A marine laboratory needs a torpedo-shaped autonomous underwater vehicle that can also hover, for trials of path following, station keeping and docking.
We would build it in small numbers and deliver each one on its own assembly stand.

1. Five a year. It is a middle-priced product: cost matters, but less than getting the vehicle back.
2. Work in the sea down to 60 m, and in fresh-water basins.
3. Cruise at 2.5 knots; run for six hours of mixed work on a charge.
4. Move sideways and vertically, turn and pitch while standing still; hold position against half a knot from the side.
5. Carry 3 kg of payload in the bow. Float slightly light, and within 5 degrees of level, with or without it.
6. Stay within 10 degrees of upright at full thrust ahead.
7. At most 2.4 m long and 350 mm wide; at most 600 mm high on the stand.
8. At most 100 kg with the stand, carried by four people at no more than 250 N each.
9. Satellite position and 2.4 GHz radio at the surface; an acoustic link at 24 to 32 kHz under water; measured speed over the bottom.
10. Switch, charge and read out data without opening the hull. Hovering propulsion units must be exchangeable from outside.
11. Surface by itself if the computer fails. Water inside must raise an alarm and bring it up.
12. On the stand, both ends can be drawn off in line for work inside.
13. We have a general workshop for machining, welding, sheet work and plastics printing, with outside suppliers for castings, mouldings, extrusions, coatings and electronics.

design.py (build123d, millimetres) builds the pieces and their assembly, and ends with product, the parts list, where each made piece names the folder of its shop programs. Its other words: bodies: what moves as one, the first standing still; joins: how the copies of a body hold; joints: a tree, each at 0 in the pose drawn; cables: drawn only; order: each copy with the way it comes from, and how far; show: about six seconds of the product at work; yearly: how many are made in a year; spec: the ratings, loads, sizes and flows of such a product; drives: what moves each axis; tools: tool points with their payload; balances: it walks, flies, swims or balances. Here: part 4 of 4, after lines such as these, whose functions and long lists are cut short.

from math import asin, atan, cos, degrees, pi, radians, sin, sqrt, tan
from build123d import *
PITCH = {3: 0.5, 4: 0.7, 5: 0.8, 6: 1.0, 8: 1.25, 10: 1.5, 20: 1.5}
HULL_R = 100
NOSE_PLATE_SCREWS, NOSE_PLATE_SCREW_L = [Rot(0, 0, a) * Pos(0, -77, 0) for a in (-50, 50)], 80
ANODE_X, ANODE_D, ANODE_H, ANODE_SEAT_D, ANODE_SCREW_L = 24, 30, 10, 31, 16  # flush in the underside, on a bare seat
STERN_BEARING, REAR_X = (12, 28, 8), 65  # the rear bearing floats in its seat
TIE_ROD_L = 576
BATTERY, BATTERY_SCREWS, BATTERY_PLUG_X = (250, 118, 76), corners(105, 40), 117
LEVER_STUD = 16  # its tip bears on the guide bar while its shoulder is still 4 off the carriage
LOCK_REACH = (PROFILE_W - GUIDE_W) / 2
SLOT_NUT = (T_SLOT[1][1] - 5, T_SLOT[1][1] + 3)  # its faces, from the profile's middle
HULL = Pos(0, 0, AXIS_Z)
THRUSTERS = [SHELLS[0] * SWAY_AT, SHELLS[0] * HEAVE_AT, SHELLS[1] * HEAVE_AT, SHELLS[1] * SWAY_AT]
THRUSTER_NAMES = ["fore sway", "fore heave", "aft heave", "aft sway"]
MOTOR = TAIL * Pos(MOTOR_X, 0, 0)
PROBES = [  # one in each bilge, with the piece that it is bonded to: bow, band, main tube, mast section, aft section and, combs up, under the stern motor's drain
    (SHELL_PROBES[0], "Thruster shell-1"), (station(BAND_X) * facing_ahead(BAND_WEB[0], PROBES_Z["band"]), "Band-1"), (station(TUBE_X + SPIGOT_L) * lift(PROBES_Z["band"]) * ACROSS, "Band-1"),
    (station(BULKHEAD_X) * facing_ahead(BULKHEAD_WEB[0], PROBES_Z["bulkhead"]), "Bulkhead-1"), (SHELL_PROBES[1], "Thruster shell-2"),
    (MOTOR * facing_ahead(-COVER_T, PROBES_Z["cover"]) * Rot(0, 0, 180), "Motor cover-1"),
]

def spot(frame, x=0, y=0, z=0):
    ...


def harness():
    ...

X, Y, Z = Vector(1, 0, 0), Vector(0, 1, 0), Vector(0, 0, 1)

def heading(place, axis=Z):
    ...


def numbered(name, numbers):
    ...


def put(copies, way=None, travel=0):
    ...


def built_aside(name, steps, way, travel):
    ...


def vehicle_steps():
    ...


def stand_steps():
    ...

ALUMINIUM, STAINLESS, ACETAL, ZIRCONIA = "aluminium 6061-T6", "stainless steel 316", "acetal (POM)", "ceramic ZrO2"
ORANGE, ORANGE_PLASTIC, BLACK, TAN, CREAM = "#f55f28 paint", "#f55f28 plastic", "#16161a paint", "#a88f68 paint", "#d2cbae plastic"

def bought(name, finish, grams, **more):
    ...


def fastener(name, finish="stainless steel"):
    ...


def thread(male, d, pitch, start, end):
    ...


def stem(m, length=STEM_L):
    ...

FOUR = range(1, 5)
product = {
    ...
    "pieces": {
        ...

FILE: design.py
        "Depth cell": bought("depth sensor M10, 10 bar, 5 V", "stainless steel", 30, **stem(10)),
        "Vent plug": bought("pressure relief valve M10, bore 6, opens by itself at 0.3 bar over the outside, 100 m; taken out for the vacuum test", "stainless steel", 17, **stem(10)),
        "Transducer": bought("potted acoustic transducer, 24 to 32 kHz", "black rubber", 55),
        "Modem": bought("acoustic modem unit, 24 to 32 kHz: transmit amplifier, receiver and serial port, 12 V 2 W", "dark grey paint", 50),
        "Probe hub": bought("passive sensor distribution box, three 2-pin sockets to one 4-pin trunk", "black plastic", 12),
        "Doppler log": bought("Doppler velocity log, four beams, 1 MHz, 12 V 3 W", "#2a2a2e plastic", 170),
        "Antenna": bought("potted GNSS and 2.4 GHz antenna stick 18 x 140", "black plastic", 45),
        "Battery": bought(
            "lithium-ion battery pack 7S6P in a hard case, 25.2 V 30 Ah, 40 A, with protection board and thermistor", "#2b5fa8 plastic", 3500,
            threads=[thread(False, 5, PITCH[5], spot(p), spot(p, z=10)) for p in BATTERY_SCREWS],
        ),
        "Fuse block": bought("fuse block 32 V: a 30 A fuse for each pack, main fuse 50 A, converter fuse 5 A, precharge fuse 2 A, charge fuse 10 A with a blocking diode", "black plastic", 110),
        "Contactor": bought("two-pole DC contactor 32 V 60 A, coil 12 V 1.8 W, with an auxiliary contact", "dark grey plastic", 140),
        "Converter": bought("isolated DC-DC converter 18 to 36 V in, 12 V 4 A and 5 V 2 A out, with a remote on input", "aluminium", 110),
        "Computer": bought("fanless computer 12 V 10 W with CAN, Ethernet and serial ports", BLACK, 380),
        "Inertial unit": bought("attitude and heading unit, 5 V 0.6 W", "#d9731a paint", 70),
        "Radio": bought("GNSS receiver and radio modem, 12 V 3 W", "dark grey paint", 110),
        "Motor driver": bought("brushless motor driver 18 to 36 V, 20 A, with Hall inputs and CAN, on a heat plate", "#2b5fa8 paint", 45),
        "Tie rod": fastener(f"ROD M6x{TIE_ROD_L}"),
        "Rod washer": fastener("ISO7089 M6"),
        "Rod nut": fastener("ISO7040 M6"),
        "Standoff": {"bought": "STANDOFF M3x10"},
        "Joint screw": fastener("ISO10642 M4x12", ORANGE),
        "Ring screw": fastener("ISO10642 M4x12", BLACK),
        "Duct screw": fastener("ISO10642 M4x12", BLACK),
        "Anode screw": fastener(f"ISO10642 M4x{ANODE_SCREW_L}"),
        "Earth screw": fastener("ISO4762 M4x12"),
        "Weight screw": fastener("ISO4762 M6x25"),
        "Weight nut": fastener("ISO4035 M6"),
        "Transducer screw": fastener("ISO4762 M3x10"),
        "Retainer screw": fastener("ISO4762 M3x10"),
        "Board screw": fastener("ISO4762 M3x6"),
        "Unit screw": fastener("ISO4762 M3x6"),
        "Driver screw": fastener("ISO4762 M3x8"),
        "Shelf screw": fastener("ISO4762 M4x16"),
        "Shelf nut": fastener("ISO10511 M4"),
        "Collar screw": fastener("ISO4762 M4x12"),
        "Mast screw": fastener("ISO4762 M3x14", ORANGE),
        "Log screw": fastener("ISO4762 M4x16"),
        "Cover screw": fastener("ISO4762 M4x20"),
        "Fin screw": fastener("ISO4762 M4x30", ORANGE),
        "Stay screw": fastener("ISO4762 M4x50"),
        "Battery screw": fastener("ISO4762 M5x16"),
        "Nose weight screw": fastener(f"ISO4762 M6x{NOSE_PLATE_SCREW_L}"),
        "Shim screw": fastener("ISO4762 M6x20"),
        "Stop screw": fastener("ISO4762 M5x12", BLACK),
        "Handle screw": fastener("ISO4762 M5x16", BLACK),
        "Foot screw": fastener("ISO4762 M5x16"),
        "Strap screw": fastener("ISO10642 M4x20"),
        "Rail screw": fastener("ISO10642 M5x30"),
        "Frame screw": fastener("ISO7380 M8x60"),
        "Slot nut": bought("T-slot nut M5 for slot 8", "zinc steel", 13, threads=[thread(False, 5, PITCH[5], (0, 0, SLOT_NUT[1]), (0, 0, SLOT_NUT[0]))]),
        "Handle": bought("bow handle for profiles, holes 112 apart", "black plastic", 60, material="PA6-GF30"),
        "Clamp lever": bought(
            f"adjustable clamping lever M5 x {LEVER_STUD}", "black plastic", 35, material=STAINLESS,
            threads=[thread(True, 5, PITCH[5], (0, 0, LEVER_STUD - LOCK_REACH), (0, 0, -LOCK_REACH))],
        ),
    },
    "bodies": {
        "hull": ["Mast section-1"],
        **{
            f"{name} rotor": [f"{piece}-{n}" for piece in ("Pod shaft", "Pod rotor", "Pod pin", "Tunnel propeller", "Spinner")] + numbered("Pod bearing inner", (2 * n - 1, 2 * n))
            for n, name in enumerate(THRUSTER_NAMES, 1)
        },
        "surge rotor": [
            "Stern shaft-1", "Stern rotor-1", "Rear bearing inner-1", "Thrust bearing inner-1", "Thrust bearing inner-2", "Shaft clip-1", "Seal head-1", "Stern pin-1",
            "Slinger-1", "Bearing nut-1", "Stern propeller-1", "Nut anode-1",
        ],
    },

    # Spinners, pod nuts, caps and plugs and the stern motor's screws go in with medium threadlocker, which is listed as no join
    # The anode, its screw, the bonding screws and the bare faces of the pods go on with zinc-filled contact paste, which conducts and keeps the sea out
    # Every other stainless screw, fitting and bearing ring in wetted aluminium goes in with isolating paste
    "joins": [
        # TIG welds, dressed flush before painting; the tunnels' lips are rounded then, and are drawn sharp
        *[[f"{piece}-{n}", f"Thruster shell-{(n + 1) // 2}", "weld"] for piece in ("Tunnel", "Lead pocket") for n in FOUR],
        *[[f"Spider-{n}", f"Tunnel-{n}", "weld"] for n in FOUR],
        ["Pad-1", "Mast section-1", "weld"],
        ["Main tube-1", "Main tube-2", "weld"],
        # Frameless motors are bonded with retaining compound, the antenna is potted
        *[[f"Pod stator-{n}", f"Pod-{n}", "glue"] for n in FOUR],
        *[[f"Pod rotor-{n}", f"Pod shaft-{n}", "glue"] for n in FOUR],
        ["Stern stator-1", "Motor housing-1", "glue"],
        ["Stern rotor-1", "Stern shaft-1", "glue"],
        ["Antenna-1", "Mast-1", "glue"],
        *[[f"Leak probe-{n}", seat, "glue"] for n, (_, seat) in enumerate(PROBES, 1)],
        # No ceramic ring is stretched: a pod's rear bearing is bonded against the shaft's shoulder; the front one is pressed into the cap, and bonded to the shaft where it comes to lie
        *[[f"Pod bearing inner-{k}", f"Pod shaft-{n}", "glue"] for n in FOUR for k in (2 * n - 1, 2 * n)],
        *[[f"Pod bearing outer-{2 * n}", f"Pod cap-{n}", "press"] for n in FOUR],
        *[[f"Pod pin-{n}", f"Pod shaft-{n}", "press"] for n in FOUR],
        # The slinger is stretched on, and the face seal's head and seat hold by their rubber bellows and cup, not by a press fit of metal
        *[[copy, "Stern shaft-1", "press"] for copy in ("Rear bearing inner-1", "Thrust bearing inner-1", "Thrust bearing inner-2", "Stern pin-1", "Slinger-1", "Seal head-1")],
        ["Shaft clip-1", "Stern shaft-1", "snap"],
        ["Seal seat-1", "Motor housing-1", "press"],
        *[[f"Standoff-{n}", "Control tray-1" if n < 5 else "Power tray-1", "press"] for n in range(1, 9)],
        # The saddles are slid along the guide bars by hand, and a lever on each side locks the two at the ends; they are drawn where they stand
        *[[f"Middle carriage-{n}", f"Guide bar-{2 - n % 2}", "rests"] for n in FOUR],
        ["Strap-1", "Thruster shell-1", "clamp"],
        ["Strap-2", "Tail cone-1", "clamp"],
    ],
    "joints": [
        *[{"name": name, "type": "hinge", "on": "hull", "moves": f"{name} rotor", "at": list(spot(frame)), "axis": list(heading(frame, X))} for name, frame in zip(THRUSTER_NAMES, THRUSTERS)],
        {"name": "surge", "type": "hinge", "on": "hull", "moves": "surge rotor", "at": list(spot(MOTOR, REAR_X)), "axis": list(X)},
    ],
    # Direct drives: at rated torque 1500 rpm and about 24 N in each tunnel, 960 rpm and about 90 N at the stern
    "drives": [
        *[{"joint": name, "by": [f"Pod stator-{n}", f"Pod rotor-{n}"], "rated": 0.3, "peak": 0.6, "speed": 12000, "brake": False} for n, name in enumerate(THRUSTER_NAMES, 1)],
        {"joint": "surge", "by": ["Stern stator-1", "Stern rotor-1"], "rated": 1.6, "peak": 2.8, "speed": 7200, "brake": False},
    ],
    "tools": [{"on": "Nose-1", "at": list(spot(HULL, HULL_R)), "payload_kg": 3}],
    "balances": True,
    # Rails; supply leads are twisted pairs of thin-wall PTFE wire
    #   25.2 V, 50 A: two battery modules (1.5 kWh, 30 A fuses) -> fuse block; charged at 8 A through the service connector, whose pins a diode keeps dead
    #   25.2 V drive rail, 45 A peak: fuse block -> contactor -> power board (XT60), 2 x 10 AWG
    #   precharge, 1.3 A peak: fuse block -> relay on the safety board -> 22 ohm on the power board, to fill the drive rail's capacitors for 0.5 s before the contactor closes
    #   12 V 4 A and 5 V 2 A: fuse block -> converter -> computer and safety board; the computer feeds its sensors through their data leads
    # Motors (three phases and Hall sensors in one lead; a pod's is jacketed from the stator's potting to its plug, so that no core lies in the sea; no brakes)
    #   fore sway, fore heave: power board J2, J3 (10 A fuses, 7 A peak, 2 x 1.5 mm2) -> drivers 1 and 2 on the band's web -> penetrator -> plug -> outside loop -> pod
    #   aft heave, aft sway: power board J4, J5 (the same) -> drivers 4 and 3 on the bulkhead -> penetrator -> plug -> outside loop -> pod
    #   surge: power board J6 (20 A fuse, 17 A peak, 2 x 2.5 mm2) -> driver 5 -> round the tunnels -> motor cover -> stator
    #   CAN: computer -> drivers 1, 2 and computer -> drivers 5, 3, 4
    # Sensors: inertial unit, Doppler log, depth cell, modem (with its transducer lead), radio (with its antenna lead) and service Ethernet each have a lead to the computer
    # Switch: its first pole turns the converter on (standby); its second lies in series with the coils of contactor and precharge relay (run)
    # Stop: the safety board also drops the contactor on a lost heartbeat, and the light hull comes up by itself; the auxiliary contact tells it of a welded pole
    # Two-wire plugs on the safety board: 12 V supply JST XH, switch JST PH, precharge in and out JST VH, so that no lead fits a socket of another circuit
    # Leak: six probes -> two hubs -> safety board, which keeps the contactor in and has the computer drive up on both heave thrusters (48 N, 2 minutes from 60 m)
    # Bonding, under 1 ohm from the anode to every section and pod; the supply is isolated from it
    #   anode -> bare seat -> mast section -> two bonding screws at each joint -> main tube, band and fore section; bulkhead -> bare dry flange -> collar -> aft section and tail ring
    #   section -> welds -> spider -> bare shoulder -> pod -> bare flange -> cap; tail ring -> green lead, 1.5 mm2 on push-on sleeves -> a cover screw in a bare thread -> motor housing
    #   47 g of zinc give 29 Ah: 2,900 hours afloat at 10 mA, for 1.2 m2 with a twentieth of its coat lost, and the stainless fittings
    # A lead that crosses a hull joint has 200 of slack, to be plugged in with the joint open; it is drawn taut
    "cables": harness(),
    "order": [*stand_steps(), *built_aside("vehicle", vehicle_steps(), Z, 250), put(numbered("Strap", (1, 2)), Z, 120), put(numbered("Strap screw", FOUR), Z, 25)],
    # The propellers are right-handed: a positive turn pushes the hull along the joint's axis, which points up for heave and aft for surge
    "show": [
        {"move": {"fore heave": -720, "aft heave": -720}, "seconds": 1.2},
        {"move": {"fore sway": 720, "aft sway": 720}, "seconds": 1.2},
        {"move": {"fore sway": 1440, "aft sway": 0}, "seconds": 1.2},
        {"move": {"surge": -1080, "fore heave": -1080, "aft heave": -1080}, "seconds": 2, "steady": True},
        {"move": {"surge": -720}, "seconds": 0.8},
    ],
    # Afloat: it displaces 55.8 litres, weighs 56.6 kg with its cables, is 0.6 kg light in sea water and lies within 2 degrees of level, with or without the payload
    # Roll: its centre of mass is 15 mm under that of buoyancy (12 with the payload) and rights it with 8.5 N m; the propeller alone would heel it 11 degrees at rated torque,
    #   and the vanes take back about four fifths of that going ahead; astern they lie upstream, and half the rated torque heels it 5 degrees
    # Trim: sliding the four weights moves the centre of mass 3.2 mm each way, a shim taken from end to end 1.4; for fresh water one aft weight comes out, and its mate is centred
    "spec": {
        "grams": 87000, "size": [2134, None, 541], "volts": 25.2, "watts": 500, "run_hours": 6,
        "loads": [
            *[{"in": f"Main tube-{n}", "bar": 6} for n in (1, 2)],  # 60 m of water, which presses from outside and not from within
            {"joint": "surge", "newton_metres": 2.8},
            *[{"joint": name, "newton_metres": 0.6} for name in THRUSTER_NAMES],
            {"on": "Stern propeller-1", "newtons": 160, "way": [-1, 0, 0]},
            *[{"on": f"Handle-{n}", "newtons": 250, "way": [0, 0, 1]} for n in FOUR],
        ],
    },
}
